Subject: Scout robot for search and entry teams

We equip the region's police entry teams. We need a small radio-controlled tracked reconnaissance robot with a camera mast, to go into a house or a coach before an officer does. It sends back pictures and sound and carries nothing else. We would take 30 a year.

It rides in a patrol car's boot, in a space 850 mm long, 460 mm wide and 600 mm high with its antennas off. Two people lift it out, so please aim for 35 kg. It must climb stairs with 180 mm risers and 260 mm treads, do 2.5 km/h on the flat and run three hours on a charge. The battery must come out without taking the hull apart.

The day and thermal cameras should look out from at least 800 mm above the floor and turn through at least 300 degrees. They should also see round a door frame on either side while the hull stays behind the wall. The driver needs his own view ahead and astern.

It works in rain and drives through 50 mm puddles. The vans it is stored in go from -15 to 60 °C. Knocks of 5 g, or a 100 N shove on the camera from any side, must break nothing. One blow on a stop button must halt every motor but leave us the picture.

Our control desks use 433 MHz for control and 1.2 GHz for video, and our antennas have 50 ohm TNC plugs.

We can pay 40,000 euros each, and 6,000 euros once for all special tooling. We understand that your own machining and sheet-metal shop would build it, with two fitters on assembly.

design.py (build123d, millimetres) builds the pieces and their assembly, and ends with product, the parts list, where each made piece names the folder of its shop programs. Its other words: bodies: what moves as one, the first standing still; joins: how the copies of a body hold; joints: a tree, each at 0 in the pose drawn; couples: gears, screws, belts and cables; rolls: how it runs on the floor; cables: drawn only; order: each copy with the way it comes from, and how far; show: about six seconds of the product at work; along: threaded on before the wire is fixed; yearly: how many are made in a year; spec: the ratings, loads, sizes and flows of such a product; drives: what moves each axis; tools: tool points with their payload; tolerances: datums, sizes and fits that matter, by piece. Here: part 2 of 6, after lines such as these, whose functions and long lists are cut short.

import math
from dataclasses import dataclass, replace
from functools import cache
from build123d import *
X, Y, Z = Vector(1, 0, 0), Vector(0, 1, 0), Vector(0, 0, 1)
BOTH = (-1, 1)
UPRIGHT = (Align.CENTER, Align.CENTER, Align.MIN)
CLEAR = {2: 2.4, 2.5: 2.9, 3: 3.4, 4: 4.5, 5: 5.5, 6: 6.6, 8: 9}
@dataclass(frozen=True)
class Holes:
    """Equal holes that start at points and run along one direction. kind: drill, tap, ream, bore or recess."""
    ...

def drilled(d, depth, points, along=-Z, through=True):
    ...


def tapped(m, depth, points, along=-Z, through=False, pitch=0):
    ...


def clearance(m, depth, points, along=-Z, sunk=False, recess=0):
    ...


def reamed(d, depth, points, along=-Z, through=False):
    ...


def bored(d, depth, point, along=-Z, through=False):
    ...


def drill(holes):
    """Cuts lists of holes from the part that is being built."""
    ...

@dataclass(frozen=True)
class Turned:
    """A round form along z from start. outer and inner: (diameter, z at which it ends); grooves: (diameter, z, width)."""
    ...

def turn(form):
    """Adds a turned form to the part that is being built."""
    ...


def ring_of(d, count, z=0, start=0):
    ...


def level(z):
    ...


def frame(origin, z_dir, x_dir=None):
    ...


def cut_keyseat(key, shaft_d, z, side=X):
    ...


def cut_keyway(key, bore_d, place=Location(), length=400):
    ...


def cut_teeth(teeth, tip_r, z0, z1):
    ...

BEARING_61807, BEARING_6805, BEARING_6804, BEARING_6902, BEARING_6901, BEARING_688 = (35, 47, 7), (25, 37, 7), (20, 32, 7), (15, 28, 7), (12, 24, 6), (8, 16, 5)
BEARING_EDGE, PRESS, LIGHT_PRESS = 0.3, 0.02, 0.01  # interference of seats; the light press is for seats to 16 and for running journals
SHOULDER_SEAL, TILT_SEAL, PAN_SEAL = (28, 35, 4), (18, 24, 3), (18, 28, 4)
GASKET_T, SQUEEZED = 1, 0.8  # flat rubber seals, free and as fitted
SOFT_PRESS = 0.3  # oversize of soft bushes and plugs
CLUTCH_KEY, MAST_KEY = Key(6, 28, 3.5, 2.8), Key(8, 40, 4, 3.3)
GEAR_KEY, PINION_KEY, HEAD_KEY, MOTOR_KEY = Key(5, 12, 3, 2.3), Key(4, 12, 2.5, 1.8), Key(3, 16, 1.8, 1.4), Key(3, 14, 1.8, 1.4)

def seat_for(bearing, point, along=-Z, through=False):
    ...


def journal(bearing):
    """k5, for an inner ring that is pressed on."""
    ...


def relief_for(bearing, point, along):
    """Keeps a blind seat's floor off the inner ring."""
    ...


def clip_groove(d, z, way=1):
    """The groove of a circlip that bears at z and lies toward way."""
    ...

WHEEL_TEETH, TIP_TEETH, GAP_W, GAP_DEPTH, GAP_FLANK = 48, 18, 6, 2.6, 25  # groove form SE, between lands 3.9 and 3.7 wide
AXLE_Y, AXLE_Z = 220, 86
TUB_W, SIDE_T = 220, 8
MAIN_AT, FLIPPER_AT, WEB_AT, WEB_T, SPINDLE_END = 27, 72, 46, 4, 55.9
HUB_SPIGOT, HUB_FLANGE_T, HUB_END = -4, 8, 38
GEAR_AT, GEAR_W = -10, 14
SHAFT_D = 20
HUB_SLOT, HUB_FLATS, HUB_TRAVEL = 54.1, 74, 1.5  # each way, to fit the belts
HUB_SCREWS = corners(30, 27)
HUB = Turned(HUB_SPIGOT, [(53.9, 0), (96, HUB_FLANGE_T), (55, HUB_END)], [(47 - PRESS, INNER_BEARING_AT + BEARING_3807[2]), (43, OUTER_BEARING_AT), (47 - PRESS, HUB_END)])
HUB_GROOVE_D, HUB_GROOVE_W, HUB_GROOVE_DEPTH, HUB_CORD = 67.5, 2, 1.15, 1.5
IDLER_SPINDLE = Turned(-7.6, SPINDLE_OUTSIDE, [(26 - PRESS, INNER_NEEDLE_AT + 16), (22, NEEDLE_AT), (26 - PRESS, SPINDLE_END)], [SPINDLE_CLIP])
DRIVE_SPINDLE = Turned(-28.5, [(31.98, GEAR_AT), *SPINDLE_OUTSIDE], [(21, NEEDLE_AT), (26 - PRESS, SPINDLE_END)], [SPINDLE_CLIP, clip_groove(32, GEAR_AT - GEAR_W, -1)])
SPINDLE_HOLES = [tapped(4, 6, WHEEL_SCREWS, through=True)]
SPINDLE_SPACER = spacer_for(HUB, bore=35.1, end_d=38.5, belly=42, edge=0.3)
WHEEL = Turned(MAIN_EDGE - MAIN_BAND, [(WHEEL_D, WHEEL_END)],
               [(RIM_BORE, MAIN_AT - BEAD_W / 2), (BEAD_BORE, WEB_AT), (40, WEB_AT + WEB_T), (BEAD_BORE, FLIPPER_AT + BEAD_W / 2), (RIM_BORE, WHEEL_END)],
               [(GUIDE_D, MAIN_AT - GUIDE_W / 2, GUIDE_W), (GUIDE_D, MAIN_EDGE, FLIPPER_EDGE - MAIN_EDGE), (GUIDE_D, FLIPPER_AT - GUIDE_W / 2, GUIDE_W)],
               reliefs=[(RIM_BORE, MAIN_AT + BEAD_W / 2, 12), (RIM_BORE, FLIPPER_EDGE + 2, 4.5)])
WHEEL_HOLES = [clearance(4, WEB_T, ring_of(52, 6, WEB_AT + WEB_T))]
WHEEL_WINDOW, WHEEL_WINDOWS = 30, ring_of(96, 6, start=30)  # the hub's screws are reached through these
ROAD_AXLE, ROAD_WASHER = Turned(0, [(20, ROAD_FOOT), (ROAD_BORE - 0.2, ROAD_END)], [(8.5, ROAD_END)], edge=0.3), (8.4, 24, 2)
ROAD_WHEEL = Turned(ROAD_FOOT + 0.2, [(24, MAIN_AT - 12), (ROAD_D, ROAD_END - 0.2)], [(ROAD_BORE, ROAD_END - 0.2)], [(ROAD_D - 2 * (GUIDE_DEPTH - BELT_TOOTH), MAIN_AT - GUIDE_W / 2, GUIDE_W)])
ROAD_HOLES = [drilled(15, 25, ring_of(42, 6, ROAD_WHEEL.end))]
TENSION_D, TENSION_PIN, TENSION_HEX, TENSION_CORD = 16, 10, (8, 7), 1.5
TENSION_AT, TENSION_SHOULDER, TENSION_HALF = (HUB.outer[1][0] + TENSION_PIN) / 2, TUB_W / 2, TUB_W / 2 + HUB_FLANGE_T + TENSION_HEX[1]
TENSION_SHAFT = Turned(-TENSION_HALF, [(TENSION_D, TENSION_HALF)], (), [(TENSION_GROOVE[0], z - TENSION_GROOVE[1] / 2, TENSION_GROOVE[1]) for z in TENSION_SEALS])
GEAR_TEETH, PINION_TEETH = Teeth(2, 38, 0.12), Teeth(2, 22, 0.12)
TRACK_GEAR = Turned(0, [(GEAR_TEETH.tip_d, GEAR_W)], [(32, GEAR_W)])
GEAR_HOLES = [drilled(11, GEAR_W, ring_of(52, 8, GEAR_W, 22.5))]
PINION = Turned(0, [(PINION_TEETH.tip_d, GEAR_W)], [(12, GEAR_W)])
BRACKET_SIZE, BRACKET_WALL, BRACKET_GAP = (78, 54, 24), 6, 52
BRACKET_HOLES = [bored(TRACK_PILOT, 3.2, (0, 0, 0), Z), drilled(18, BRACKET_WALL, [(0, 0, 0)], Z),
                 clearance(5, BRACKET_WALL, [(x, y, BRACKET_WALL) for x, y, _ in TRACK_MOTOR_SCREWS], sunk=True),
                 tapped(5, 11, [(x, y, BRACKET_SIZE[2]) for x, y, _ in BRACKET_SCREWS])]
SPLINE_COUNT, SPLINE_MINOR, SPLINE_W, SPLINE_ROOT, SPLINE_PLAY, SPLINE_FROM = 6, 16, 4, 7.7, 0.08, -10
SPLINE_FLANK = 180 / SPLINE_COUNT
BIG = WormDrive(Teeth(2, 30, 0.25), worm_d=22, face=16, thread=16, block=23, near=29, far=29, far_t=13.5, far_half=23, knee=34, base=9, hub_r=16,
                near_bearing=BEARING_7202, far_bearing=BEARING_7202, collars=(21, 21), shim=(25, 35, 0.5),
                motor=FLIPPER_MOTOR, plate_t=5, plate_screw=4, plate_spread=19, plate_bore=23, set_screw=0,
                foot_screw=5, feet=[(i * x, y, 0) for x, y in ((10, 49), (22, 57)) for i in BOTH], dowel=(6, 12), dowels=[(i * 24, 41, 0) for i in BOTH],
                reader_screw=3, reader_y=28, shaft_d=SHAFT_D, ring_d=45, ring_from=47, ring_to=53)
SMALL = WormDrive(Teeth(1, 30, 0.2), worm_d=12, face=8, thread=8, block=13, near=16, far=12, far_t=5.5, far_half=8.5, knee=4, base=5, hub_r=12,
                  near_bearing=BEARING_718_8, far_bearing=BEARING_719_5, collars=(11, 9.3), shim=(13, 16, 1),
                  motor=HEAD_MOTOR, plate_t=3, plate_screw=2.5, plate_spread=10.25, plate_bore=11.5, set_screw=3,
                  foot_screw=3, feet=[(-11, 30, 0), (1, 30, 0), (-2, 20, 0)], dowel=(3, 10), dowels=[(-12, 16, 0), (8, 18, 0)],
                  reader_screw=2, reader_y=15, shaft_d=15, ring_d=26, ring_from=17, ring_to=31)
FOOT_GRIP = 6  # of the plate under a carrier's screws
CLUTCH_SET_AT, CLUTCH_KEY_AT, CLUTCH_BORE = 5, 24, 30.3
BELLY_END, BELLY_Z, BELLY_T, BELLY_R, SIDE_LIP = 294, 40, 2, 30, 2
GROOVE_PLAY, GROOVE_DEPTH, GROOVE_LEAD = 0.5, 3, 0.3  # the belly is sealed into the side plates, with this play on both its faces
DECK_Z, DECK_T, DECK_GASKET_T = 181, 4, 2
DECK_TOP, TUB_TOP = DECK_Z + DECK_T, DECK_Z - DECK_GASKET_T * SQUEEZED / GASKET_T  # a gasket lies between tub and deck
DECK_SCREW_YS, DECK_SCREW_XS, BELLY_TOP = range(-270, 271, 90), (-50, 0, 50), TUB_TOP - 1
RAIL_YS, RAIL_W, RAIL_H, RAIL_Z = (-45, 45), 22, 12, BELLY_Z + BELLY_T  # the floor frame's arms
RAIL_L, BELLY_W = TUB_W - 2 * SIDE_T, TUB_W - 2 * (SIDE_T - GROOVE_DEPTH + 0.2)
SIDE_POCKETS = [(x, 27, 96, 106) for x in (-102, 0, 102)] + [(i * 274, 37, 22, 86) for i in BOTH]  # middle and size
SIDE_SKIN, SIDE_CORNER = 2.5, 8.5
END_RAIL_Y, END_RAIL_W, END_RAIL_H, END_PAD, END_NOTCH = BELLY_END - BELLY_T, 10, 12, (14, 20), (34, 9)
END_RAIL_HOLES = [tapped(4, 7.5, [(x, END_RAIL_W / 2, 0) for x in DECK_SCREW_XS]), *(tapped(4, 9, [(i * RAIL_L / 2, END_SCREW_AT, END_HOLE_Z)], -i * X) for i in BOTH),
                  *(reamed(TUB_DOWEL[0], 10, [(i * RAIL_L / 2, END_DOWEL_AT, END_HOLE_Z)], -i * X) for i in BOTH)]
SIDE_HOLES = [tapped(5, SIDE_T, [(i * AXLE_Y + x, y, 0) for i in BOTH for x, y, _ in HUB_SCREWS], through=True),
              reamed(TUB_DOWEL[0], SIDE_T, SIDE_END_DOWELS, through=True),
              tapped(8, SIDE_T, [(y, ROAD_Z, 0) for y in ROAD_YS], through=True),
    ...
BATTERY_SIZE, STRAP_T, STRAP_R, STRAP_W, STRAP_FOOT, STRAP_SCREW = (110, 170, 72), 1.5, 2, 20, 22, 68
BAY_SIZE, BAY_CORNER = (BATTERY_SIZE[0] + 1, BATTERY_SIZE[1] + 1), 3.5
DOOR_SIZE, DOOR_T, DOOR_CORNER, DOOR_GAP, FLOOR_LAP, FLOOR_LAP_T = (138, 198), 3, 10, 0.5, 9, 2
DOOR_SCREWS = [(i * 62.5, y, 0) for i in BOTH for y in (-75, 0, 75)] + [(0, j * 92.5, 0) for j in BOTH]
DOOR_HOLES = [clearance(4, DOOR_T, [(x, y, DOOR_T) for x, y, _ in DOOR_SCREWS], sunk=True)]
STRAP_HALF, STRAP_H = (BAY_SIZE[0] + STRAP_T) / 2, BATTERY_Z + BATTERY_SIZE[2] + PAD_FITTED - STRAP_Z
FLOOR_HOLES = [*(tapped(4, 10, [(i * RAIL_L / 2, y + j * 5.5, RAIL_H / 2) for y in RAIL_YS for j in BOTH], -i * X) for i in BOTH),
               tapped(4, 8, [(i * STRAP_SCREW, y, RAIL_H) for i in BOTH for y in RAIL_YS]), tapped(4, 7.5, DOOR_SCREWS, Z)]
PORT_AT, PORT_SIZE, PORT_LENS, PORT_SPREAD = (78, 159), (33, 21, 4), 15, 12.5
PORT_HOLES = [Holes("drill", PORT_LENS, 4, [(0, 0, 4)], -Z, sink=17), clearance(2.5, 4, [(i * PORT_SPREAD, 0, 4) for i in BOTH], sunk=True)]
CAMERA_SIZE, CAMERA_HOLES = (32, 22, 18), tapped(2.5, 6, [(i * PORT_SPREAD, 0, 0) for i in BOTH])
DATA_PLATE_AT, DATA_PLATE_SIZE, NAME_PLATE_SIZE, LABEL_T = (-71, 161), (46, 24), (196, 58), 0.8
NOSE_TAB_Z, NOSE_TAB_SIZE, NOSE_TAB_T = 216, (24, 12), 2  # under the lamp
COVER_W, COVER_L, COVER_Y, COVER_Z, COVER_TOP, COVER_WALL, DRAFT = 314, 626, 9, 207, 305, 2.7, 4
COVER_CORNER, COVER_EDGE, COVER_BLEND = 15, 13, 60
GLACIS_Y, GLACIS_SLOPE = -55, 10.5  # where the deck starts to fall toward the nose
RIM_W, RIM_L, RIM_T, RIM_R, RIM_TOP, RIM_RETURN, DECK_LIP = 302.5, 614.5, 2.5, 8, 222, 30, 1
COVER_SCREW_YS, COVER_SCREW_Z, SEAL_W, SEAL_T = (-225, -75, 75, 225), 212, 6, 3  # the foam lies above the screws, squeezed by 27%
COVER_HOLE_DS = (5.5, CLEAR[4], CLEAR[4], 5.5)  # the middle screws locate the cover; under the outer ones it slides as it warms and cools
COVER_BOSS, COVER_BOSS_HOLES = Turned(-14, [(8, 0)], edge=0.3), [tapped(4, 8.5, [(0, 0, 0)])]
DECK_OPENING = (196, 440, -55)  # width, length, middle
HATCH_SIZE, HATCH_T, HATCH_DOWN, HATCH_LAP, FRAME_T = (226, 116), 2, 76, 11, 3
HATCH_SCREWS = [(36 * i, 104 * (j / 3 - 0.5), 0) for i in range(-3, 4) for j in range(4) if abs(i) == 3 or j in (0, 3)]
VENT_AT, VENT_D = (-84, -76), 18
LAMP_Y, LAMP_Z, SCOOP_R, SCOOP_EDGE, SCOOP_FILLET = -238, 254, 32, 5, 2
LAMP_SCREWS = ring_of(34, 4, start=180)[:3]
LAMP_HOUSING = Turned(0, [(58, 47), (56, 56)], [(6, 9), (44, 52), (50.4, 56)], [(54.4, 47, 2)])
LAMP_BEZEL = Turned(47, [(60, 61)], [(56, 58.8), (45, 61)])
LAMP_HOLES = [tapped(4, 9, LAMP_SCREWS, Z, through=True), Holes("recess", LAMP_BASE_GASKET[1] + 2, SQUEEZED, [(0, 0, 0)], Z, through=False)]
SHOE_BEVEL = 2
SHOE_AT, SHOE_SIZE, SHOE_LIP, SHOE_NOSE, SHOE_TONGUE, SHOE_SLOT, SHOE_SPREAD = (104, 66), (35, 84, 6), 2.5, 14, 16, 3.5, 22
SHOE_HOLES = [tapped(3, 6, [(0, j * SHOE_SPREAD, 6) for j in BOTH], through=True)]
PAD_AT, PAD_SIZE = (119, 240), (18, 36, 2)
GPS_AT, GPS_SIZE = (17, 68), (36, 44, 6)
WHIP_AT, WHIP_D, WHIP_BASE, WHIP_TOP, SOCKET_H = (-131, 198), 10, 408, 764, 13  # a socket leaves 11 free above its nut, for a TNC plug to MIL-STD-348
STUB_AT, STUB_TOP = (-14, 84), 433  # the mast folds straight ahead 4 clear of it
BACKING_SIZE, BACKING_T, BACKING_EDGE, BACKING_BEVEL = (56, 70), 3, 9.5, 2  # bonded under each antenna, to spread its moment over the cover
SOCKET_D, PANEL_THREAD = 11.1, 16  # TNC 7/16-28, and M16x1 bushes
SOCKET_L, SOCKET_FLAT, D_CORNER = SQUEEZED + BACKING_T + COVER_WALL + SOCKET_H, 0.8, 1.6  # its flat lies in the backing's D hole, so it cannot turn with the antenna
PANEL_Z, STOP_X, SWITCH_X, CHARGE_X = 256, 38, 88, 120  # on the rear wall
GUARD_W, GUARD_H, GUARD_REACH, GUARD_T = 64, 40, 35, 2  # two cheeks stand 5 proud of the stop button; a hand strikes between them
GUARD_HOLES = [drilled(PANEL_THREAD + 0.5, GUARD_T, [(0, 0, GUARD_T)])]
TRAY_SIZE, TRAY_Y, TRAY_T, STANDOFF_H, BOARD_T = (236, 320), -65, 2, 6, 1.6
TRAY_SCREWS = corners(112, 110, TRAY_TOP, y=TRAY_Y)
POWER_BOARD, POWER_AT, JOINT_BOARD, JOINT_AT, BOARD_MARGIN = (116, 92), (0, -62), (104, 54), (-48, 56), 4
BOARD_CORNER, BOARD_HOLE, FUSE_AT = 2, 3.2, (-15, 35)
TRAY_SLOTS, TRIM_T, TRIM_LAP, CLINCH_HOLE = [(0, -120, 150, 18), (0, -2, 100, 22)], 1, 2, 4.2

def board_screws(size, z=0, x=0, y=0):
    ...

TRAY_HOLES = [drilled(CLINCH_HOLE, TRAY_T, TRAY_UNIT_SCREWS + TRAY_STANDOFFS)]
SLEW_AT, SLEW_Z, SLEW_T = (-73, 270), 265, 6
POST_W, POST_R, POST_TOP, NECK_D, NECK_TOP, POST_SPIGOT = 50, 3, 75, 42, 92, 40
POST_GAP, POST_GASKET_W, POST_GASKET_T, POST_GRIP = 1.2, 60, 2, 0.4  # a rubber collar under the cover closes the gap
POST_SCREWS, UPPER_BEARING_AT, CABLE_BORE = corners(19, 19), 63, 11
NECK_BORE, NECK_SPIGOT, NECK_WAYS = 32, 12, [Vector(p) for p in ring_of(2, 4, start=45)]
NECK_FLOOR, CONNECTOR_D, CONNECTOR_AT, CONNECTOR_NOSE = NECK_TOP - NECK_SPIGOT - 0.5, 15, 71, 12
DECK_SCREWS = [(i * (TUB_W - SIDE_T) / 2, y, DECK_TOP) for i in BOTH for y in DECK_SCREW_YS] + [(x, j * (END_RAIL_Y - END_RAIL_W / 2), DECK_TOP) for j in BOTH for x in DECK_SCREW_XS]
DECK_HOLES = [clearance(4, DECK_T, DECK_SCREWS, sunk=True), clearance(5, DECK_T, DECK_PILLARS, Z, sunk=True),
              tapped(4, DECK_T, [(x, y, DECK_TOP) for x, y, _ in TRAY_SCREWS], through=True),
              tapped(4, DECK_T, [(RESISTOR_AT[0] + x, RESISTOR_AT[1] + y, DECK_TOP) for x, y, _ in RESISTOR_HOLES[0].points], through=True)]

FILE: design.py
# ---------------------------------------------------------------- shoulder; the origin is on the slew axis, under the box
BOX_HALF, BOX_SEAM, BOX_FRONT, BOX_BACK, BOX_H, BOX_R, BOX_BEVEL = 55, -22, -72, 48, 110, 35, 32
BOX_WALL, BOX_FLOOR, BOX_SKIN, BOX_CORNER, SHOULDER_Z = 11, 6, 3, 8.5, 39  # walls and all inside them
BOX_FACE = BOX_HALF - BOX_WALL
MAST_X, MAST_HUB_W, MAST_SQUARE, MAST_SOCKET, MAST_SOCKET_D, MAST_SEAT, MAST_PIN_AT = 88, 52, 38, 60, 48, 16, 29
TUBE_D, TUBE_WALL, MAST_L = 40, 2, 389
CAP_SCREWS = [(y, z) for y in (-28, 38) for z in (BOX_FLOOR / 2, BOX_H - BOX_FLOOR / 2)]
CAP_DOWELS = [(20, z) for z in (BOX_FLOOR / 2, BOX_H - BOX_FLOOR / 2)]
# The lower dowel locates the cap; the upper one only keeps it from turning, in a slot that points at the lower
CAP_SLOT_L, CAP_SLOT_W, CAP_SLOT_DEPTH, CAP_SLOT_LEAD = 3.5, 3.03, 5.5, 0.3
BACK_SCREWS = [(BOX_FACE + BOX_WALL / 2, 20), (BOX_FACE + BOX_WALL / 2, 52), (-4, BOX_FLOOR / 2), (-4, BOX_H - BOX_FLOOR / 2)]
BOX_FEET, BOX_DOWELS = ([(BOX_HALF, -x, SHOULDER_Z + y) for x, y, _ in points] for points in (BIG.feet, BIG.dowels))
LOOP_AT, LOOP_D = (33, 15), 6
WIDE_BUSH, NARROW_BUSH, GROMMET = (CABLE_BORE, 9.5, 5), (9, 7.5, 3), (9, LOOP_D, 8)  # hole, bore and length
LINER, LINER_AT, LINER_LENGTHS = (NARROW_BUSH[1], NARROW_BUSH[0] + SOFT_PRESS), 3.9, (7.5, 2)  # in the cross holes under mast hub and neck block
CAP_BEARING_X, CAP_BOSS_D, CAP_FRONT = -45, 40, -36
BOX_HOLES = [seat_for(BEARING_6805, (BOX_FACE, 0, SHOULDER_Z), X), bored(SHOULDER_SEAL[1], BOX_WALL, (BOX_HALF, 0, SHOULDER_Z), -X, through=True),
             tapped(3, 8, [(BOX_SEAM, y, z) for y, z in CAP_SCREWS], X), reamed(3, 6, [(BOX_SEAM, y, z) for y, z in CAP_DOWELS], X),
             clearance(5, BOX_WALL, BOX_FEET, -X, recess=BOX_WALL - FOOT_GRIP), drilled(GROMMET[0], BOX_WALL, [(BOX_HALF, *LOOP_AT)], -X), reamed(BIG.dowel[0], BOX_WALL, BOX_DOWELS, -X, through=True),
             bored(CONNECTOR_D, NECK_SPIGOT + BOX_FLOOR, (0, 0, -NECK_SPIGOT), Z, through=True), tapped(3, 7, [(x, BOX_BACK, z) for x, z in BACK_SCREWS], -Y)]
SPIGOT_HOLES = [tapped(4, 9, [tuple(u * NECK_BORE / 2 - Z * NECK_SPIGOT / 2)], -u, through=True) for u in NECK_WAYS]
CAP_HOLES = [seat_for(BEARING_6804, (CAP_BEARING_X, 0, SHOULDER_Z), -X), reamed(3, 6, [(BOX_SEAM, *CAP_DOWELS[0])], -X),
             clearance(3, BOX_HALF + BOX_SEAM, [(-BOX_HALF, y, z) for y, z in CAP_SCREWS], X), relief_for(BEARING_6804, (CAP_BEARING_X, 0, SHOULDER_Z), -X)]
BREATHER_AT, BREATHER_THREAD = (-38, 0, BOX_H), (12, 1.5, -BOX_FLOOR, 0)
BREATHER = Turned(-BOX_FLOOR, [(BREATHER_THREAD[0], 0), (17, 6)], edge=1)
BREATHER_HOLES = [tapped(BREATHER_THREAD[0], BOX_FLOOR, [BREATHER_AT], through=True, pitch=BREATHER_THREAD[1])]
CAN_D, CAN_L, CAN_WALL, CAN_END, BACK_T = 53, 109, 1.5, 3, 4  # the motor's can; its collar takes a knock from behind
CAN_AT = (BOX_FACE - BIG.block, BOX_BACK, SHOULDER_Z + BIG.centres)
MOTOR_CAN = Turned(0, [(CAN_D - 0.06, BACK_T), (CAN_D + 4, BACK_T + 3), (CAN_D, CAN_L)], [(CAN_D - 2 * CAN_WALL, CAN_L - CAN_END), (0, CAN_L)])
MAST_HUB_IN, MAST_HUB_OUT = MAST_X - MAST_HUB_W / 2, MAST_X + MAST_HUB_W / 2
# The shaft is of tempered alloy steel, and thickest where the mast overhangs: it bears twice the robot's weight sideways at the head
MAST_BORE, CABLE_IN_X, CROSS_BORE = 25, -28, NARROW_BUSH[0]
SHOULDER_SHAFT = Turned(CAP_BEARING_X - 6.5, [(SHAFT_D, BOX_FACE), (BEARING_6805[0], BOX_FACE + BEARING_6805[2]), (SHOULDER_SEAL[0], MAST_HUB_IN), (MAST_BORE - 0.02, MAST_HUB_OUT + 3)],
                        [(GROMMET[0], MAST_HUB_OUT + 3)], [clip_groove(SHAFT_D, BOX_FACE - BIG.ring_to, -1), clip_groove(MAST_BORE, MAST_HUB_OUT)])
SHOULDER_KEYS = [(CLUTCH_KEY, SHAFT_D, BOX_FACE - CLUTCH_KEY_AT, X), (MAST_KEY, MAST_BORE, MAST_X, Y)]
SHOULDER_SHAFT_HOLES = [drilled(CROSS_BORE, d / 2, [(-d / 2, 0, x)], X) for d, x in ((SHAFT_D, CABLE_IN_X), (MAST_BORE, MAST_X))]
# The hub is slit underneath, and two screws pinch it on the shaft, so that its key cannot hammer
PINCH_SLIT, PINCH_SPREAD, PINCH_Z, PINCH_SEAT = 2, 14, -19, 9
PINCH_SCREWS = [(i * PINCH_SPREAD, PINCH_SEAT, PINCH_Z) for i in BOTH]
PINCH_HOLES = [clearance(5, PINCH_SEAT - PINCH_SLIT / 2, PINCH_SCREWS, -Y), tapped(5, PINCH_SEAT + 20, PINCH_SCREWS, -Y, through=True)]
MAST_HUB_HOLES = [bored(MAST_BORE, MAST_HUB_W, (-MAST_HUB_W / 2, 0, 0), X, through=True), bored(TUBE_D + 0.1, MAST_SOCKET - MAST_SEAT, (0, 0, MAST_SOCKET)),
                  drilled(14, MAST_SEAT, [(0, 0, MAST_SEAT)]), *(tapped(5, 7, [(0, j * MAST_HUB_W / 2, MAST_PIN_AT)], -j * Y, through=True) for j in BOTH)]

# ---------------------------------------------------------------- wrist; the origin is on the tilt axis, z runs along the mast
WRIST_R, WRIST_WALL, WRIST_BASE, WRIST_LEFT, WRIST_SEAM, WRIST_RIGHT, WRIST_EDGE = 38, 3, -50, -24, 40, 46, 4
WRIST_FACE, WRIST_BOSS, WRIST_CORNER, LID_SPIGOT, LID_BOSS_D, TUBE_OFFSET = -SMALL.block, 5, 5.5, 2, 30, 15
FOOT_T, COLLAR_D, COLLAR_END, TUBE_END, CLAMP_SLIT, CLAMP_EAR = 9, 48, -68, -52, 3, (18, 11)
CLAMP_RELIEF, CLAMP_AT, EAR_END, COLLAR_SET_AT = 1.5, (COLLAR_D / 2 + 4.5 - TUBE_OFFSET, COLLAR_END + CLAMP_EAR[1] / 2), 18.5, -57.5
COLLAR_CORD, COLLAR_GROOVE = 1, (41.5, -54.7, 1.3)  # an O-ring seals the collar on the tube, above its slit
LID_SCREWS = [(30.5, -22), (21.5, 21.5), (-8, 29.5)]  # lid, fixings and all inside the wrist
FOOT_SCREWS = [(y, WRIST_BASE + FOOT_T / 2) for y in (10, 27)]
WRIST_FEET, WRIST_DOWELS = ([(WRIST_LEFT, -y, x) for x, y, _ in points] for points in (SMALL.feet, SMALL.dowels))
WRIST_HOLES = [seat_for(BEARING_6902, (WRIST_FACE, 0, 0), -X), bored(TILT_SEAL[1], 5, (WRIST_LEFT, 0, 0), X, through=True),
               tapped(3, 8, [(WRIST_SEAM, y, z) for y, z in LID_SCREWS], -X), clearance(3, 11, WRIST_FEET, X, recess=11 - FOOT_GRIP),
               clearance(3, 11, [(WRIST_LEFT, y, z) for y, z in FOOT_SCREWS], X, recess=11 - FOOT_GRIP), reamed(SMALL.dowel[0], 11, WRIST_DOWELS, X, through=True)]
LID_HOLES = [seat_for(BEARING_6901, (WRIST_SEAM - LID_SPIGOT, 0, 0), X), clearance(3, 6, [(WRIST_RIGHT, y, z) for y, z in LID_SCREWS + FOOT_SCREWS], -X, sunk=True),
             relief_for(BEARING_6901, (WRIST_SEAM - LID_SPIGOT, 0, 0), X)]
FOOT_HOLES = [bored(TUBE_D + 0.04, TUBE_END - COLLAR_END, (0, -TUBE_OFFSET, COLLAR_END), Z),
              tapped(3, 8, [(WRIST_FACE, y, z) for y, z in FOOT_SCREWS], X), tapped(3, 8, [(WRIST_SEAM, y, z) for y, z in FOOT_SCREWS], -X),
              clearance(4, CLAMP_EAR[0] / 2, [(CLAMP_EAR[0] / 2, *CLAMP_AT)], -X), tapped(4, CLAMP_EAR[0] / 2, [(-CLAMP_EAR[0] / 2, *CLAMP_AT)], X, through=True),
              tapped(4, 4.5, [(0, -TUBE_OFFSET - COLLAR_D / 2, COLLAR_SET_AT)], Y, through=True)]
TUBE_TOP = MAST_L + TUBE_END
# The mast is turned from DN 32 pipe, so that its ends fit the hub, the collar and its O-ring
MAST_TUBE, TUBE_STOCK_D = Turned(MAST_SEAT, [(TUBE_D, TUBE_TOP)], [(TUBE_D - 2 * TUBE_WALL, TUBE_TOP)]), 42.4
# Wrist and head come off the tube as one, after the collar's two screws, and part at a connector that pulls out of the tube on its slack lead
COUPLING_AT, COUPLING_L, COUPLING_SLEEVE = TUBE_TOP - 85, 24, (CONNECTOR_D - 1, TUBE_D - 2 * TUBE_WALL + 1, 20)
TUBE_HOLES = [drilled(5.1, TUBE_WALL + 1, [(0, j * TUBE_D / 2, MAST_PIN_AT)], -j * Y) for j in BOTH]

# ---------------------------------------------------------------- neck; the origin is where tilt and pan axes cross
NECK_X, BLOCK_W, BLOCK_DEPTH, BLOCK_LOW, BLOCK_TOP, PAN_SEAT, PAN_SET_AT = -46, 42, 36, -24, 40, 16, 34
HEAD_BORE, HEAD_Z, BASE_T, DRUM_Z = 9, 85, 5, 41
# Shafts, bearings and keys of the neck
TILT_SHAFT = Turned(NECK_X - BLOCK_W / 2 - 3, [(14.98, NECK_X + BLOCK_W / 2), (TILT_SEAL[0], WRIST_FACE - 7),
                                               (journal(BEARING_6902), WRIST_SEAM - LID_SPIGOT), (journal(BEARING_6901), WRIST_SEAM + 3.5)], (),
                    [clip_groove(15, NECK_X - BLOCK_W / 2, -1), clip_groove(15, WRIST_FACE + SMALL.ring_to)])
TILT_KEY_AT, TILT_CABLE_X = NECK_X + 12.5, 28
TILT_SHAFT_HOLES = [drilled(HEAD_BORE, TILT_CABLE_X + 5 - TILT_SHAFT.start, [(0, 0, TILT_SHAFT.start)], Z, through=False), drilled(CROSS_BORE, 7.5, [(-7.5, 0, x) for x in (NECK_X, TILT_CABLE_X)], X)]
BLOCK_HOLES = [bored(15, BLOCK_W, (BLOCK_W / 2, 0, 0), -X, through=True), bored(15, BLOCK_TOP - PAN_SEAT, (0, 0, BLOCK_TOP)), drilled(HEAD_BORE, PAN_SEAT, [(0, 0, PAN_SEAT)]),
               *(tapped(4, 12, [(0, j * BLOCK_DEPTH / 2, PAN_SET_AT)], -j * Y, through=True) for j in BOTH)]
PAN_FACE, PAN_FLAT = HEAD_Z + BASE_T, (6.7, 6)  # flats for the set screws: from the axis, length
PAN_SPINDLE = Turned(PAN_SEAT + 0.3, [(14.98, BLOCK_TOP), (PAN_SEAL[0], DRUM_Z + 4), (15, PAN_FACE + SMALL.ring_to + 3)], [(HEAD_BORE, PAN_FACE + SMALL.ring_to + 3)],
                     [clip_groove(15, PAN_FACE + SMALL.ring_to)])
# Every lead crosses the pan joint through a capsule slip ring. Its case is bonded in the spindle's top, down on the pocket's floor, and its rotor turns with the head
CAPSULE_D, CAPSULE_L, CAPSULE_PLAY, CAPSULE_LEAD = 12.5, 32, 0.1, 0.3
ROTOR_D, ROTOR_FLATS, ROTOR_H, LEAD_BEND, LEAD_BEND_R = 8, 7, 4, 60, 10
CAPSULE_AT = PAN_SPINDLE.end - CAPSULE_L
CAPSULE_POCKET = Holes("recess", CAPSULE_D + CAPSULE_PLAY, CAPSULE_L, [(0, 0, PAN_SPINDLE.end)], -Z, through=False, sink=CAPSULE_D + CAPSULE_PLAY + 2 * CAPSULE_LEAD)
DRUM_BORE, DRUM_SCREWS = 76, ring_of(82, 4, start=45)
DRUM = Turned(DRUM_Z - HEAD_Z, [(88, -3), (93, 0)], [(28 - PRESS, DRUM_Z + 11 - HEAD_Z), (24, DRUM_Z + 12.5 - HEAD_Z), (DRUM_BORE, 0)])
# Drum and hood are one closed room: two holes in the base join them, the slip ring's fixed leads are potted in the pan spindle, and a sachet takes up what damp is left
PURGE_Z = -19  # a screw in the drum's side shuts the hole through which the head is filled with dry air
POTTING_L, AIR_HOLE, AIR_HOLE_AT, SACHET_SIZE, SACHET_AT = 15, 5, (12, 26), (36, 24, 6), (44, 28)
HEAD_LEADS = {"supply": (3.5, 0, -1.8), "tilt motor": (2.5, 0, 2.3), "tilt encoder": (2, 2.4, 0.6), "video": (2, -2.4, 0.6)}  # diameter, and place in the spindle
DRUM_HOLES = [tapped(3, 7, DRUM_SCREWS), tapped(3, 6.5, [(DRUM.outer[0][0] / 2, 0, PURGE_Z)], -X, through=True)]

# ---------------------------------------------------------------- head; the origin is on the pan axis, under the base
HEAD_W, HEAD_H, HEAD_FRONT, HEAD_BACK, HEAD_WALL, FACE_T, HEAD_CORNER = 182, 101, -68, 57, 2.5, 4, 8.5
TOP_BEVEL, LOW_BEVEL, HOOD_STEP, HOOD_BOSS, BASE_SPIGOT = 6, 4.5, 4, 4.5, 3
WINDOWS = [(-53, 50, 32), (0, 60, 40), (53, 50, 25)]  # x, z and diameter: zoom camera, spot lamp, thermal camera
SENSORS = [(48, 56, 80), (44, 44, 24), (32, 32, 34)]  # their bodies
GLASS_LAP, GLASS_T, BARREL_L = 3, 2, 9
MIC_AT = [(i * 76, 87) for i in BOTH]
MIC_CAP = Turned(-5, [(10, 0), (17, 7)], [(6.1, 5), (2, 7)], [(9.2, -0.8, 0.8)], edge=0.6)
MIC_THREAD, MICROPHONE = (10, 0.5, -5, -0.8), (6, 10.5)
HOOD_SCREWS = [(i * 83, y, 0) for i in BOTH for y in (-42, 36)]
SENSOR_Y, SENSOR_T, SENSOR_W, SENSOR_TOP, SENSOR_FOOT = -52, 2, 156, 86, 16  # bracket and board in the head
SENSOR_FOOT_SCREWS = [(x, SENSOR_Y + 10, BASE_T) for x in (-66, 0, 66)]
SENSOR_SCREWS = [(x + i * (size[0] / 2 - 4), z + i * (size[1] / 2 - 4)) for (x, z, _), size in zip(WINDOWS, SENSORS) for i in BOTH]
HEAD_BOARD_AT, HEAD_STANDOFF = (25, 26), 50
HEAD_STANDOFFS = board_screws(JOINT_BOARD, BASE_T, HEAD_BOARD_AT[0], HEAD_BOARD_AT[1])
# A fork on two standoffs turns the slip ring's rotor by its flats, with play every way, so that it puts no load on the rotor's bearings
FORK_W, FORK_T, FORK_END, FORK_CORNER, FORK_PLAY, FORK_STANDOFF, FORK_YS = 14, 2, 6, 1, 0.3, 35, (22, 33)
FORK_STANDOFFS = [(0, y, BASE_T) for y in FORK_YS]
FORK_HOLES = [clearance(3, FORK_T, [(0, y, FORK_T) for y in FORK_YS])]
BASE_FEET, BASE_DOWELS = ([(-x, -y, -BASE_SPIGOT) for x, y, _ in points] for points in (SMALL.feet, SMALL.dowels))
BASE_HOLES = [seat_for(BEARING_6902, (0, 0, BASE_T)), drilled(24, BASE_T + BASE_SPIGOT, [(0, 0, BASE_T)]), clearance(3, BASE_T, [(x, y, BASE_T) for x, y, _ in DRUM_SCREWS], sunk=True),
              tapped(3, BASE_T + BASE_SPIGOT, SENSOR_FOOT_SCREWS + HEAD_STANDOFFS + FORK_STANDOFFS, through=True), clearance(3, BASE_T, HOOD_SCREWS, Z, sunk=True),
              clearance(3, BASE_T + BASE_SPIGOT, BASE_FEET, Z, recess=BASE_T + BASE_SPIGOT - FOOT_GRIP), reamed(SMALL.dowel[0], BASE_T + BASE_SPIGOT, BASE_DOWELS, Z, through=True),
              drilled(AIR_HOLE, BASE_T + BASE_SPIGOT, [(i * AIR_HOLE_AT[0], AIR_HOLE_AT[1], BASE_T) for i in BOTH])]
HOOD_HOLES = [*(bored(d, FACE_T, (x, HEAD_FRONT, z), Y, through=True) for x, z, d in WINDOWS), tapped(3, 8, [(x, y, BASE_T) for x, y, _ in HOOD_SCREWS], Z),
              tapped(10, FACE_T + 1, [(x, HEAD_FRONT, z) for x, z in MIC_AT], Y, through=True, pitch=MIC_THREAD[1])]


# ---------------------------------------------------------------- places on the hull
def sloped(angle):
    """A unit vector that points so many degrees above +y."""
    return Y.rotate(Axis.X, angle)


def on_wall(x, y, z, out):
    """A place on the cover's drafted wall; x, y is where that wall would meet the cover's lower edge."""
    slope = math.radians(DRAFT)
    return frame(Vector(x, y, z) - out * (z - COVER_Z) * math.tan(slope), out * math.cos(slope) + Z * math.sin(slope), Z.cross(out))


def holes_at(d, depth, places):
    """One hole down the z axis of each place."""
    return [drilled(d, depth, [tuple(p.position)], -p.z_axis.direction) for p in places]


def each(frames, places):
    return [f * p for f in frames for p in places]


HALF_TURNS = [Rot(0, 0, 0), Rot(0, 0, 180)]
GLACIS = frame(Vector(0, GLACIS_Y, COVER_TOP) - sloped(GLACIS_SLOPE) * HATCH_DOWN, sloped(GLACIS_SLOPE + 90), X)
LAMP = frame((0, LAMP_Y, LAMP_Z), sloped(180 - DRAFT), X)
PORTS = [p * frame((PORT_AT[0], -BELLY_END, PORT_AT[1]), -Y, X) for p in HALF_TURNS]
COVER_SEATS = [on_wall(i * COVER_W / 2, COVER_Y + y, COVER_SCREW_Z, i * X) for i in BOTH for y in COVER_SCREW_YS]
STOP, SWITCH, CHARGE = (on_wall(x, COVER_Y + COVER_L / 2, PANEL_Z, Y) for x in (STOP_X, SWITCH_X, CHARGE_X))
ANTENNAS = [Pos(*at, COVER_TOP) for at in (WHIP_AT, STUB_AT)]
SHOES = [Pos(i * SHOE_AT[0], SHOE_AT[1], COVER_TOP) for i in BOTH]
LAMP_SEATS = each([LAMP], [frame((x, y, -COVER_WALL), -Z) for x, y, _ in LAMP_SCREWS])
SHOE_SEATS = each(SHOES, [frame((x, y, -COVER_WALL), -Z) for x, y, _ in SHOE_HOLES[0].points])
VENT, GPS = GLACIS * Pos(*VENT_AT), Pos(*GPS_AT, COVER_TOP)
COVER_HOLES = [*(hole for d, p in zip(2 * COVER_HOLE_DS, COVER_SEATS) for hole in holes_at(d, COVER_WALL, [p])),
               *holes_at(CLEAR[4], COVER_WALL, [LAMP * Pos(p) for p in LAMP_SCREWS]), *holes_at(6, COVER_WALL, [LAMP, VENT, GPS]),
               *holes_at(CLEAR[3], COVER_WALL, each(SHOES, [Pos(0, j * SHOE_SPREAD) for j in BOTH])),
               *holes_at(SOCKET_D + 0.2, COVER_WALL, ANTENNAS), *holes_at(PANEL_THREAD + 0.5, COVER_WALL, [STOP, SWITCH, CHARGE])]
RIM_HOLES = holes_at(COVER_BOSS.outer[0][0] + 0.2, RIM_T + 1, [Pos(0, -COVER_Y) * p * Pos(0, 0, RIM_W / 2 - COVER_W / 2 + 0.8) for p in COVER_SEATS[len(COVER_SCREW_YS):]])
BELLY_HOLES = holes_at(PORT_LENS, BELLY_T, PORTS) + holes_at(CLEAR[2.5], BELLY_T, each(PORTS, [Pos(i * PORT_SPREAD, 0) for i in BOTH]))
HATCH_HOLES = [clearance(3, HATCH_T, [(x, y, HATCH_T) for x, y, _ in HATCH_SCREWS])]
FRAME_HOLES = [tapped(3, FRAME_T, [(x, y, FRAME_T) for x, y, _ in HATCH_SCREWS], through=True)]
STRAP_HOLES = [clearance(4, STRAP_T, [(i * STRAP_SCREW, 0, STRAP_T) for i in BOTH])]
TRAY_FIXINGS = clearance(4, TRAY_T, TRAY_SCREWS)
BACK_HOLES = [clearance(3, BACK_T, [(x, BOX_BACK + BACK_T, z) for x, z in BACK_SCREWS], -Y), bored(CAN_D, BACK_T, tuple(Vector(CAN_AT) + Y * BACK_T), -Y, through=True)]
SENSOR_HOLES = [clearance(3, SENSOR_T, [(x, SENSOR_Y, z) for x, z in SENSOR_SCREWS], Y), clearance(3, SENSOR_T, [(x, y, z + SENSOR_T) for x, y, z in SENSOR_FOOT_SCREWS]),
                *(drilled(d + 1, SENSOR_T, [(x, SENSOR_Y, z)], Y) for x, z, d in WINDOWS)]


def turned(form, holes=()):
    """A piece that is a turned form with holes."""
    with BuildPart() as piece:
        turn(form)
        drill(holes)
    return piece.part


def plate(size, thickness, radius, holes=()):
    """A flat piece with round corners, standing on z = 0."""
    with BuildPart() as piece:
        with BuildSketch():
            RectangleRounded(*size, radius)
        extrude(amount=thickness)
        drill(holes)
    return piece.part


# ---------------------------------------------------------------- hull pieces
def tub_section(inset):
    """The tub seen from the side, about the height of its axles."""
    with BuildSketch() as section:
        with Locations((0, TUB_TOP - AXLE_Z)):
            Rectangle(2 * (BELLY_END - inset), TUB_TOP - BELLY_Z - inset, align=(Align.CENTER, Align.MAX))
        fillet(section.vertices().group_by(Axis.Y)[0], BELLY_R - inset)
    return section.sketch


@cache
def make_side_plate():
    with BuildPart() as side:
        extrude(tub_section(-SIDE_LIP), -SIDE_T)
        with BuildSketch(level(-SIDE_T)):
            add(tub_section(-GROOVE_PLAY))
            add(tub_section(BELLY_T + GROOVE_PLAY), mode=Mode.SUBTRACT)
        extrude(amount=GROOVE_DEPTH, mode=Mode.SUBTRACT)
        mouth = side.edges().group_by(Axis.Z)[0]
        chamfer(mouth - mouth.group_by(Axis.Y)[-1], GROOVE_LEAD)
        with BuildSketch(level(-SIDE_T)):
            for x, y, length, height in SIDE_POCKETS:
                with Locations((x, y)):
                    RectangleRounded(length, height, SIDE_CORNER)
        extrude(amount=SIDE_T - SIDE_SKIN, mode=Mode.SUBTRACT)
        with BuildSketch():
            with GridLocations(2 * AXLE_Y, 0, 2, 1):
                SlotCenterToCenter(2 * HUB_TRAVEL, HUB_SLOT)
        extrude(amount=-SIDE_T, mode=Mode.SUBTRACT)
        drill(SIDE_HOLES)
    return side.part

def make_belly():
    with BuildPart() as belly:
        with BuildSketch(Plane((0, 0, AXLE_Z), x_dir=Y, z_dir=X)):
            add(tub_section(0))
            add(tub_section(BELLY_T), mode=Mode.SUBTRACT)
        extrude(amount=BELLY_W / 2, both=True)
        split(bisect_by=level(BELLY_TOP), keep=Keep.BOTTOM)
        extrude(level(BELLY_Z) * door_outline(DOOR_GAP), BELLY_T, mode=Mode.SUBTRACT)
        drill(BELLY_HOLES)
    return belly.part


def door_outline(lap=0):
    with BuildSketch() as outline:
        RectangleRounded(DOOR_SIZE[0] + 2 * lap, DOOR_SIZE[1] + 2 * lap, DOOR_CORNER + lap)
    return outline.sketch


def make_floor_frame():
    with BuildPart() as floor:
        extrude(door_outline(FLOOR_LAP), FLOOR_LAP_T)
        extrude(door_outline(), RAIL_H)
        with Locations([(0, y) for y in RAIL_YS]):
            Box(RAIL_L, RAIL_W, RAIL_H, align=UPRIGHT)
        with BuildSketch():
            RectangleRounded(*BAY_SIZE, BAY_CORNER)
        extrude(amount=RAIL_H, mode=Mode.SUBTRACT)
        drill(FLOOR_HOLES)
    return floor.part


def make_battery_door():
    return plate(DOOR_SIZE, DOOR_T, DOOR_CORNER, DOOR_HOLES)


def make_door_gasket():
    with BuildPart() as gasket:
        with BuildSketch():
            add(door_outline())
            RectangleRounded(*BAY_SIZE, BAY_CORNER, mode=Mode.SUBTRACT)
        extrude(amount=GASKET_T)
        drill([clearance(4, GASKET_T, DOOR_SCREWS, Z)])
    return gasket.part


@cache
def make_end_rail():
    with BuildPart() as rail:
        with BuildSketch():
            Rectangle(RAIL_L, END_PAD[1], align=(Align.CENTER, Align.MIN))
            with Locations((0, END_RAIL_W)):
                RectangleRounded(RAIL_L - 2 * END_PAD[0], 2 * END_PAD[1], SIDE_CORNER, align=(Align.CENTER, Align.MIN), mode=Mode.SUBTRACT)
        extrude(amount=-END_RAIL_H)
        with Locations((PORT_AT[0], 0, -END_NOTCH[1])):
            Box(END_NOTCH[0], END_PAD[1], END_RAIL_H, align=(Align.CENTER, Align.MIN, Align.MAX), mode=Mode.SUBTRACT)
        drill(END_RAIL_HOLES)
    return rail.part


@cache
def make_battery_strap():
    with BuildPart() as strap:
        with BuildSketch(Plane.XZ):
            with BuildLine():
                side = [(STRAP_HALF + STRAP_FOOT, STRAP_T / 2), (STRAP_HALF, STRAP_T / 2), (STRAP_HALF, STRAP_H + STRAP_T / 2)]
                FilletPolyline(*side, *[(-x, z) for x, z in side[::-1]], radius=STRAP_R + STRAP_T / 2)
            trace(line_width=STRAP_T)
        extrude(amount=STRAP_W / 2, both=True)
        drill(STRAP_HOLES)
    return strap.part


def make_deck_gasket():
    with BuildPart() as gasket:
        with BuildSketch():
            Rectangle(TUB_W, 2 * (BELLY_END + SIDE_LIP))
            Rectangle(RAIL_L - 4, 2 * (END_RAIL_Y - END_RAIL_W), mode=Mode.SUBTRACT)
        extrude(amount=DECK_GASKET_T)
        drill([clearance(4, DECK_GASKET_T, [(x, y, DECK_GASKET_T) for x, y, _ in DECK_SCREWS])])
    return gasket.part


def make_deck():
    with BuildPart() as deck:
        with BuildSketch(level(DECK_Z)):
            with Locations((0, COVER_Y)):
                RectangleRounded(RIM_W + 2 * DECK_LIP, RIM_L + 2 * DECK_LIP, RIM_R + RIM_T + DECK_LIP)
            with Locations((0, DECK_OPENING[2])):
                RectangleRounded(*DECK_OPENING[:2], 12, mode=Mode.SUBTRACT)
        extrude(amount=DECK_T)
        drill(DECK_HOLES)
    return deck.part


@cache
def make_rim_half():
    x, y, seam = (RIM_W - RIM_T) / 2, (RIM_L - RIM_T) / 2, RIM_W / 2 - RIM_RETURN
    with BuildPart() as rim:
        with BuildSketch(level(DECK_TOP)):
            with BuildLine():
                FilletPolyline((seam, y), (x, y), (x, -y), (-seam, -y), radius=RIM_R + RIM_T / 2)
            trace(line_width=RIM_T)
        extrude(amount=RIM_TOP - DECK_TOP, dir=Z)
        drill(RIM_HOLES)
    return rim.part


@cache
def cover_body(inset, skirt=0):
    """The cover as a solid, so far inside its outer skin, and so far down past its trimmed edge."""
    side = inset / math.cos(math.radians(DRAFT)) - skirt * math.tan(math.radians(DRAFT))
    with BuildPart() as body:
        with BuildSketch(level(COVER_Z - skirt)):
            with Locations((0, COVER_Y)):
                Rectangle(COVER_W - 2 * side, COVER_L - 2 * side)
        extrude(amount=COVER_TOP - inset - COVER_Z + skirt, taper=DRAFT)
        split(bisect_by=Plane(GLACIS).offset(-inset), keep=Keep.BOTTOM)
        uprights = body.edges().filter_by(lambda e: abs(e.tangent_at().Z) > 0.9)
        crease = body.edges().filter_by(Axis.X).group_by(Axis.Z)[-1].sort_by(Axis.Y)[0]
        fillet(crease, COVER_BLEND - inset)
        fillet(uprights, COVER_CORNER - inset)
        fillet(body.edges().filter_by(Axis.X).group_by(Axis.Z)[-1].sort_by(Axis.Y)[-1], COVER_EDGE - inset)
        with BuildSketch(LAMP * Pos(0, 0, -inset)):
            with BuildLine():
                bowl = CenterArc((0, 0), SCOOP_R + inset, 180 + DRAFT, 180 - 2 * DRAFT)
                Polyline(bowl @ 0, bowl @ 0 - (bowl % 0) * 2 * SCOOP_R, bowl @ 1 + (bowl % 1) * 2 * SCOOP_R, bowl @ 1)
            make_face()
        scoop = extrude(amount=3 * SCOOP_R, dir=LAMP.z_axis.direction, mode=Mode.PRIVATE)
        add(scoop.fillet(SCOOP_FILLET + inset, scoop.faces().sort_by(Axis.Y)[-1].edges().sort_by(Axis.Z)[:3]), mode=Mode.SUBTRACT)
        nose = body.edges().filter_by(GeomType.LINE, reverse=True).filter_by(lambda e: abs((e @ 0.5).X) < 1).sort_by(Axis.Y)[0]
        fillet(nose, SCOOP_EDGE - inset)
    return body.part


def make_cover():
    with BuildPart() as cover:
        add(cover_body(0))
        add(cover_body(COVER_WALL), mode=Mode.SUBTRACT)
        with BuildSketch(GLACIS):
            RectangleRounded(HATCH_SIZE[0] + 1, HATCH_SIZE[1] + 1, 4.5)
        with BuildSketch(level(COVER_TOP)):
            with Locations(SLEW_AT):
                RectangleRounded(POST_W + 2 * POST_GAP, POST_W + 2 * POST_GAP, POST_R + POST_GAP)
        extrude(amount=2 * COVER_WALL, both=True, mode=Mode.SUBTRACT)
        drill(COVER_HOLES)
    return cover.part


@cache
def hatch_ring(lap):
    with BuildSketch() as ring:
        RectangleRounded(HATCH_SIZE[0] + 2 * lap, HATCH_SIZE[1] + 2 * lap, 4)
        RectangleRounded(HATCH_SIZE[0] - 2 * HATCH_LAP, HATCH_SIZE[1] - 2 * HATCH_LAP, 4, mode=Mode.SUBTRACT)
    return ring.sketch


def make_hatch_frame():
    with BuildPart() as ring:
        extrude(hatch_ring(HATCH_LAP), FRAME_T)
        drill(FRAME_HOLES)
    return ring.part


def make_hatch_gasket():
    with BuildPart() as gasket:
        extrude(hatch_ring(0), GASKET_T)
        drill([clearance(3, GASKET_T, HATCH_SCREWS, Z)])
    return gasket.part


def make_hatch():
    return plate(HATCH_SIZE, HATCH_T, 4, HATCH_HOLES)


def make_name_plate():
    return plate(NAME_PLATE_SIZE, LABEL_T, 2)


def make_data_plate():
    return plate(DATA_PLATE_SIZE, LABEL_T, 1)


@cache
def make_nose_tab():
    return plate(NOSE_TAB_SIZE, NOSE_TAB_T, 1)


@cache
def make_deck_pad():
    return plate(PAD_SIZE[:2], PAD_SIZE[2], 2)


@cache
def make_port_bezel():
    return plate(PORT_SIZE[:2], PORT_SIZE[2], 1.5, PORT_HOLES)


@cache
def make_port_gasket():
    return plate(CAMERA_SIZE[:2], GASKET_T, 1, [drilled(PORT_LENS, GASKET_T, [(0, 0, 0)], Z), clearance(2.5, GASKET_T, CAMERA_HOLES.points, Z)])


def make_post_gasket():
    with BuildPart() as gasket:
        with BuildSketch():
            RectangleRounded(POST_GASKET_W, POST_GASKET_W, 2 * POST_R)
            RectangleRounded(POST_W - 2 * POST_GRIP, POST_W - 2 * POST_GRIP, POST_R - POST_GRIP, mode=Mode.SUBTRACT)
        extrude(amount=POST_GASKET_T)
    return gasket.part


@cache
def make_cover_boss():
    return turned(COVER_BOSS, COVER_BOSS_HOLES)


@cache
def make_payload_shoe():
    width, length, height = SHOE_SIZE
    with BuildPart() as shoe:
        with BuildSketch():
            RectangleRounded(width, length, 3)
            with Locations([(i * (SHOE_TONGUE + SHOE_SLOT) / 2, -length / 2) for i in BOTH]):
                SlotOverall(2 * SHOE_NOSE - SHOE_SLOT, SHOE_SLOT, rotation=90, mode=Mode.SUBTRACT)
        extrude(amount=SHOE_LIP)
        with BuildSketch(level(SHOE_LIP)):
            with Locations((0, SHOE_NOSE / 2)):
                RectangleRounded(width, length - SHOE_NOSE, 3)
        extrude(amount=height - SHOE_LIP)
        chamfer(shoe.edges().group_by(Axis.Z)[-1], SHOE_BEVEL)
        drill(SHOE_HOLES)
    return shoe.part


@cache
def make_antenna_backing():
    with BuildPart() as backing:
        with BuildSketch():
            with Locations((-BACKING_EDGE, 0)):
                RectangleRounded(*BACKING_SIZE, 8, align=(Align.MIN, Align.CENTER))
        extrude(amount=BACKING_T)
        chamfer(backing.edges().group_by(Axis.Z)[-1], BACKING_BEVEL)
        with BuildSketch() as hole:
            Circle(SOCKET_D / 2 + 0.1)
            split(bisect_by=Plane.YZ.offset(SOCKET_D / 2 - SOCKET_FLAT + 0.1), keep=Keep.BOTTOM)
            fillet(hole.vertices(), D_CORNER)
        extrude(amount=BACKING_T, mode=Mode.SUBTRACT)
    return backing.part


def make_stop_guard():
    x, z = (GUARD_W - GUARD_T) / 2, GUARD_T / 2
    with BuildPart() as guard:
        with BuildSketch(Plane.XZ):
            with BuildLine():
                FilletPolyline((x, GUARD_REACH), (x, z), (-x, z), (-x, GUARD_REACH), radius=1.5 * GUARD_T)
            trace(line_width=GUARD_T)
        extrude(amount=GUARD_H / 2, both=True)
        drill(GUARD_HOLES)
    return guard.part


def make_lamp_housing():
    return turned(LAMP_HOUSING, LAMP_HOLES)


def make_lamp_bezel():
    return turned(LAMP_BEZEL)


def make_tray():
    with BuildPart() as tray:
        with BuildSketch(level(DECK_TOP)):
            with Locations((0, TRAY_Y)):
                RectangleRounded(*TRAY_SIZE, 6)
            for x, y, length, width in TRAY_SLOTS:
                with Locations((x, y)):
                    SlotOverall(length, width, mode=Mode.SUBTRACT)
        extrude(amount=TRAY_T)
        drill([*TRAY_HOLES, TRAY_FIXINGS])
    return tray.part


def make_power_board():
    return plate(POWER_BOARD, BOARD_T, BOARD_CORNER, [drilled(BOARD_HOLE, BOARD_T, board_screws(POWER_BOARD, BOARD_T)), drilled(2.4, BOARD_T, [(*FUSE_AT, BOARD_T)])])


@cache
def make_joint_board():
    return plate(JOINT_BOARD, BOARD_T, BOARD_CORNER, [drilled(BOARD_HOLE, BOARD_T, board_screws(JOINT_BOARD, BOARD_T))])


# ---------------------------------------------------------------- running gear
@cache
def make_hub():
    with BuildPart() as hub:
        turn(HUB)
        Box(2 * HUB_FLATS, HUB_FLATS, 2 * HUB_FLATS, mode=Mode.INTERSECT)
        with BuildSketch():
            with Locations(HUB_SCREWS):
                SlotCenterToCenter(2 * HUB_TRAVEL, CLEAR[5])
        extrude(amount=HUB_FLANGE_T, mode=Mode.SUBTRACT)
        with BuildSketch():
            Circle((HUB_GROOVE_D + HUB_GROOVE_W) / 2)
            Circle((HUB_GROOVE_D - HUB_GROOVE_W) / 2, mode=Mode.SUBTRACT)
        extrude(amount=HUB_GROOVE_DEPTH, mode=Mode.SUBTRACT)
    return hub.part


@cache
def make_tension_shaft():
    with BuildPart() as shaft:
        turn(replace(TENSION_SHAFT, start=-TENSION_SHOULDER, outer=[(TENSION_D, TENSION_SHOULDER)], edge=0))
        with Locations((0, HUB_TRAVEL)):
            Cylinder(TENSION_PIN / 2, 2 * (TENSION_HALF - TENSION_HEX[1]))
        with BuildSketch():
            with Locations((0, HUB_TRAVEL)):
                RegularPolygon(TENSION_HEX[0] / 2, 6, major_radius=False)
        extrude(amount=TENSION_HALF, both=True)
    return shaft.part


@cache
def make_spindle_spacer():
    return turned(SPINDLE_SPACER)


@cache
def make_idler_spindle():
    return turned(IDLER_SPINDLE, SPINDLE_HOLES)


@cache
def make_drive_spindle():
    with BuildPart() as spindle:
        turn(DRIVE_SPINDLE)
        cut_keyseat(GEAR_KEY, 32, GEAR_AT - GEAR_W / 2)
        drill(SPINDLE_HOLES)
    return spindle.part


def belt_gap(d, above=0):
    """Corners of the groove on +x of a pulley of this diameter, its flanks carried so far above the rim."""
    slope, rim = math.tan(math.radians(GAP_FLANK)), math.sqrt(d ** 2 - GAP_W ** 2) / 2
    half = [(x, GAP_W / 2 + (x - rim) * slope) for x in (d / 2 - GAP_DEPTH, rim + above)]
    return [*((x, -y) for x, y in half[::-1]), *half]


def cut_belt_gaps(form, count):
    with BuildSketch(level(form.start)) as gaps:
        with PolarLocations(0, count):
            Polygon(*belt_gap(form.outer[0][0], above=1)[::-1], align=None)
    extrude(gaps.sketch, form.end - form.start, mode=Mode.SUBTRACT)


@cache
def make_wheel():
    with BuildPart() as wheel:
        turn(WHEEL)
        with Locations(WHEEL_WINDOWS):
            Cylinder(WHEEL_WINDOW / 2, WEB_AT + WEB_T, align=UPRIGHT, mode=Mode.SUBTRACT)
        drill(WHEEL_HOLES)
        cut_belt_gaps(WHEEL, WHEEL_TEETH)
    return wheel.part


@cache
def make_road_wheel():
    return turned(ROAD_WHEEL, ROAD_HOLES)


@cache
def make_road_axle():
    return turned(ROAD_AXLE)


@cache
def make_track_gear():
    with BuildPart() as gear:
        turn(TRACK_GEAR)
        drill(GEAR_HOLES)
        cut_keyway(GEAR_KEY, 32)
        cut_teeth(GEAR_TEETH, GEAR_TEETH.tip_d / 2, 0, GEAR_W)
    return gear.part


@cache
def make_pinion():
    with BuildPart() as pinion:
        turn(PINION)
        cut_keyway(PINION_KEY, 12)
        cut_teeth(PINION_TEETH, PINION_TEETH.tip_d / 2, 0, GEAR_W)
    return pinion.part


@cache
def make_motor_bracket():
    with BuildPart() as bracket:
        Box(*BRACKET_SIZE, align=UPRIGHT)
        with Locations((0, 0, BRACKET_WALL)):
            Box(BRACKET_GAP, *BRACKET_SIZE[1:], align=UPRIGHT, mode=Mode.SUBTRACT)
        drill(BRACKET_HOLES)
    return bracket.part


def teardrop(big, small, span):
    """The outline round two circles on the x axis."""
    lean = math.degrees(math.asin((big - small) / span))
    with BuildSketch() as outline:
        with BuildLine():
            root, tip = CenterArc((0, 0), big, 90 - lean, 180 + 2 * lean), CenterArc((span, 0), small, lean - 90, 180 - 2 * lean)
            Line(root @ 1, tip @ 0)
            Line(tip @ 1, root @ 0)
        make_face()
    return outline.sketch


def spline_bore():
    """The section of an arm's bore, with one of its teeth on +x."""
    with BuildSketch() as section:
        Circle(SPLINE_MINOR / 2)
        with PolarLocations(SPLINE_MINOR / 2, SPLINE_COUNT, SPLINE_FLANK):
            Rectangle(2 * SPLINE_W, SPLINE_W)
        Circle(SHAFT_D / 2, mode=Mode.INTERSECT)
    return section.sketch
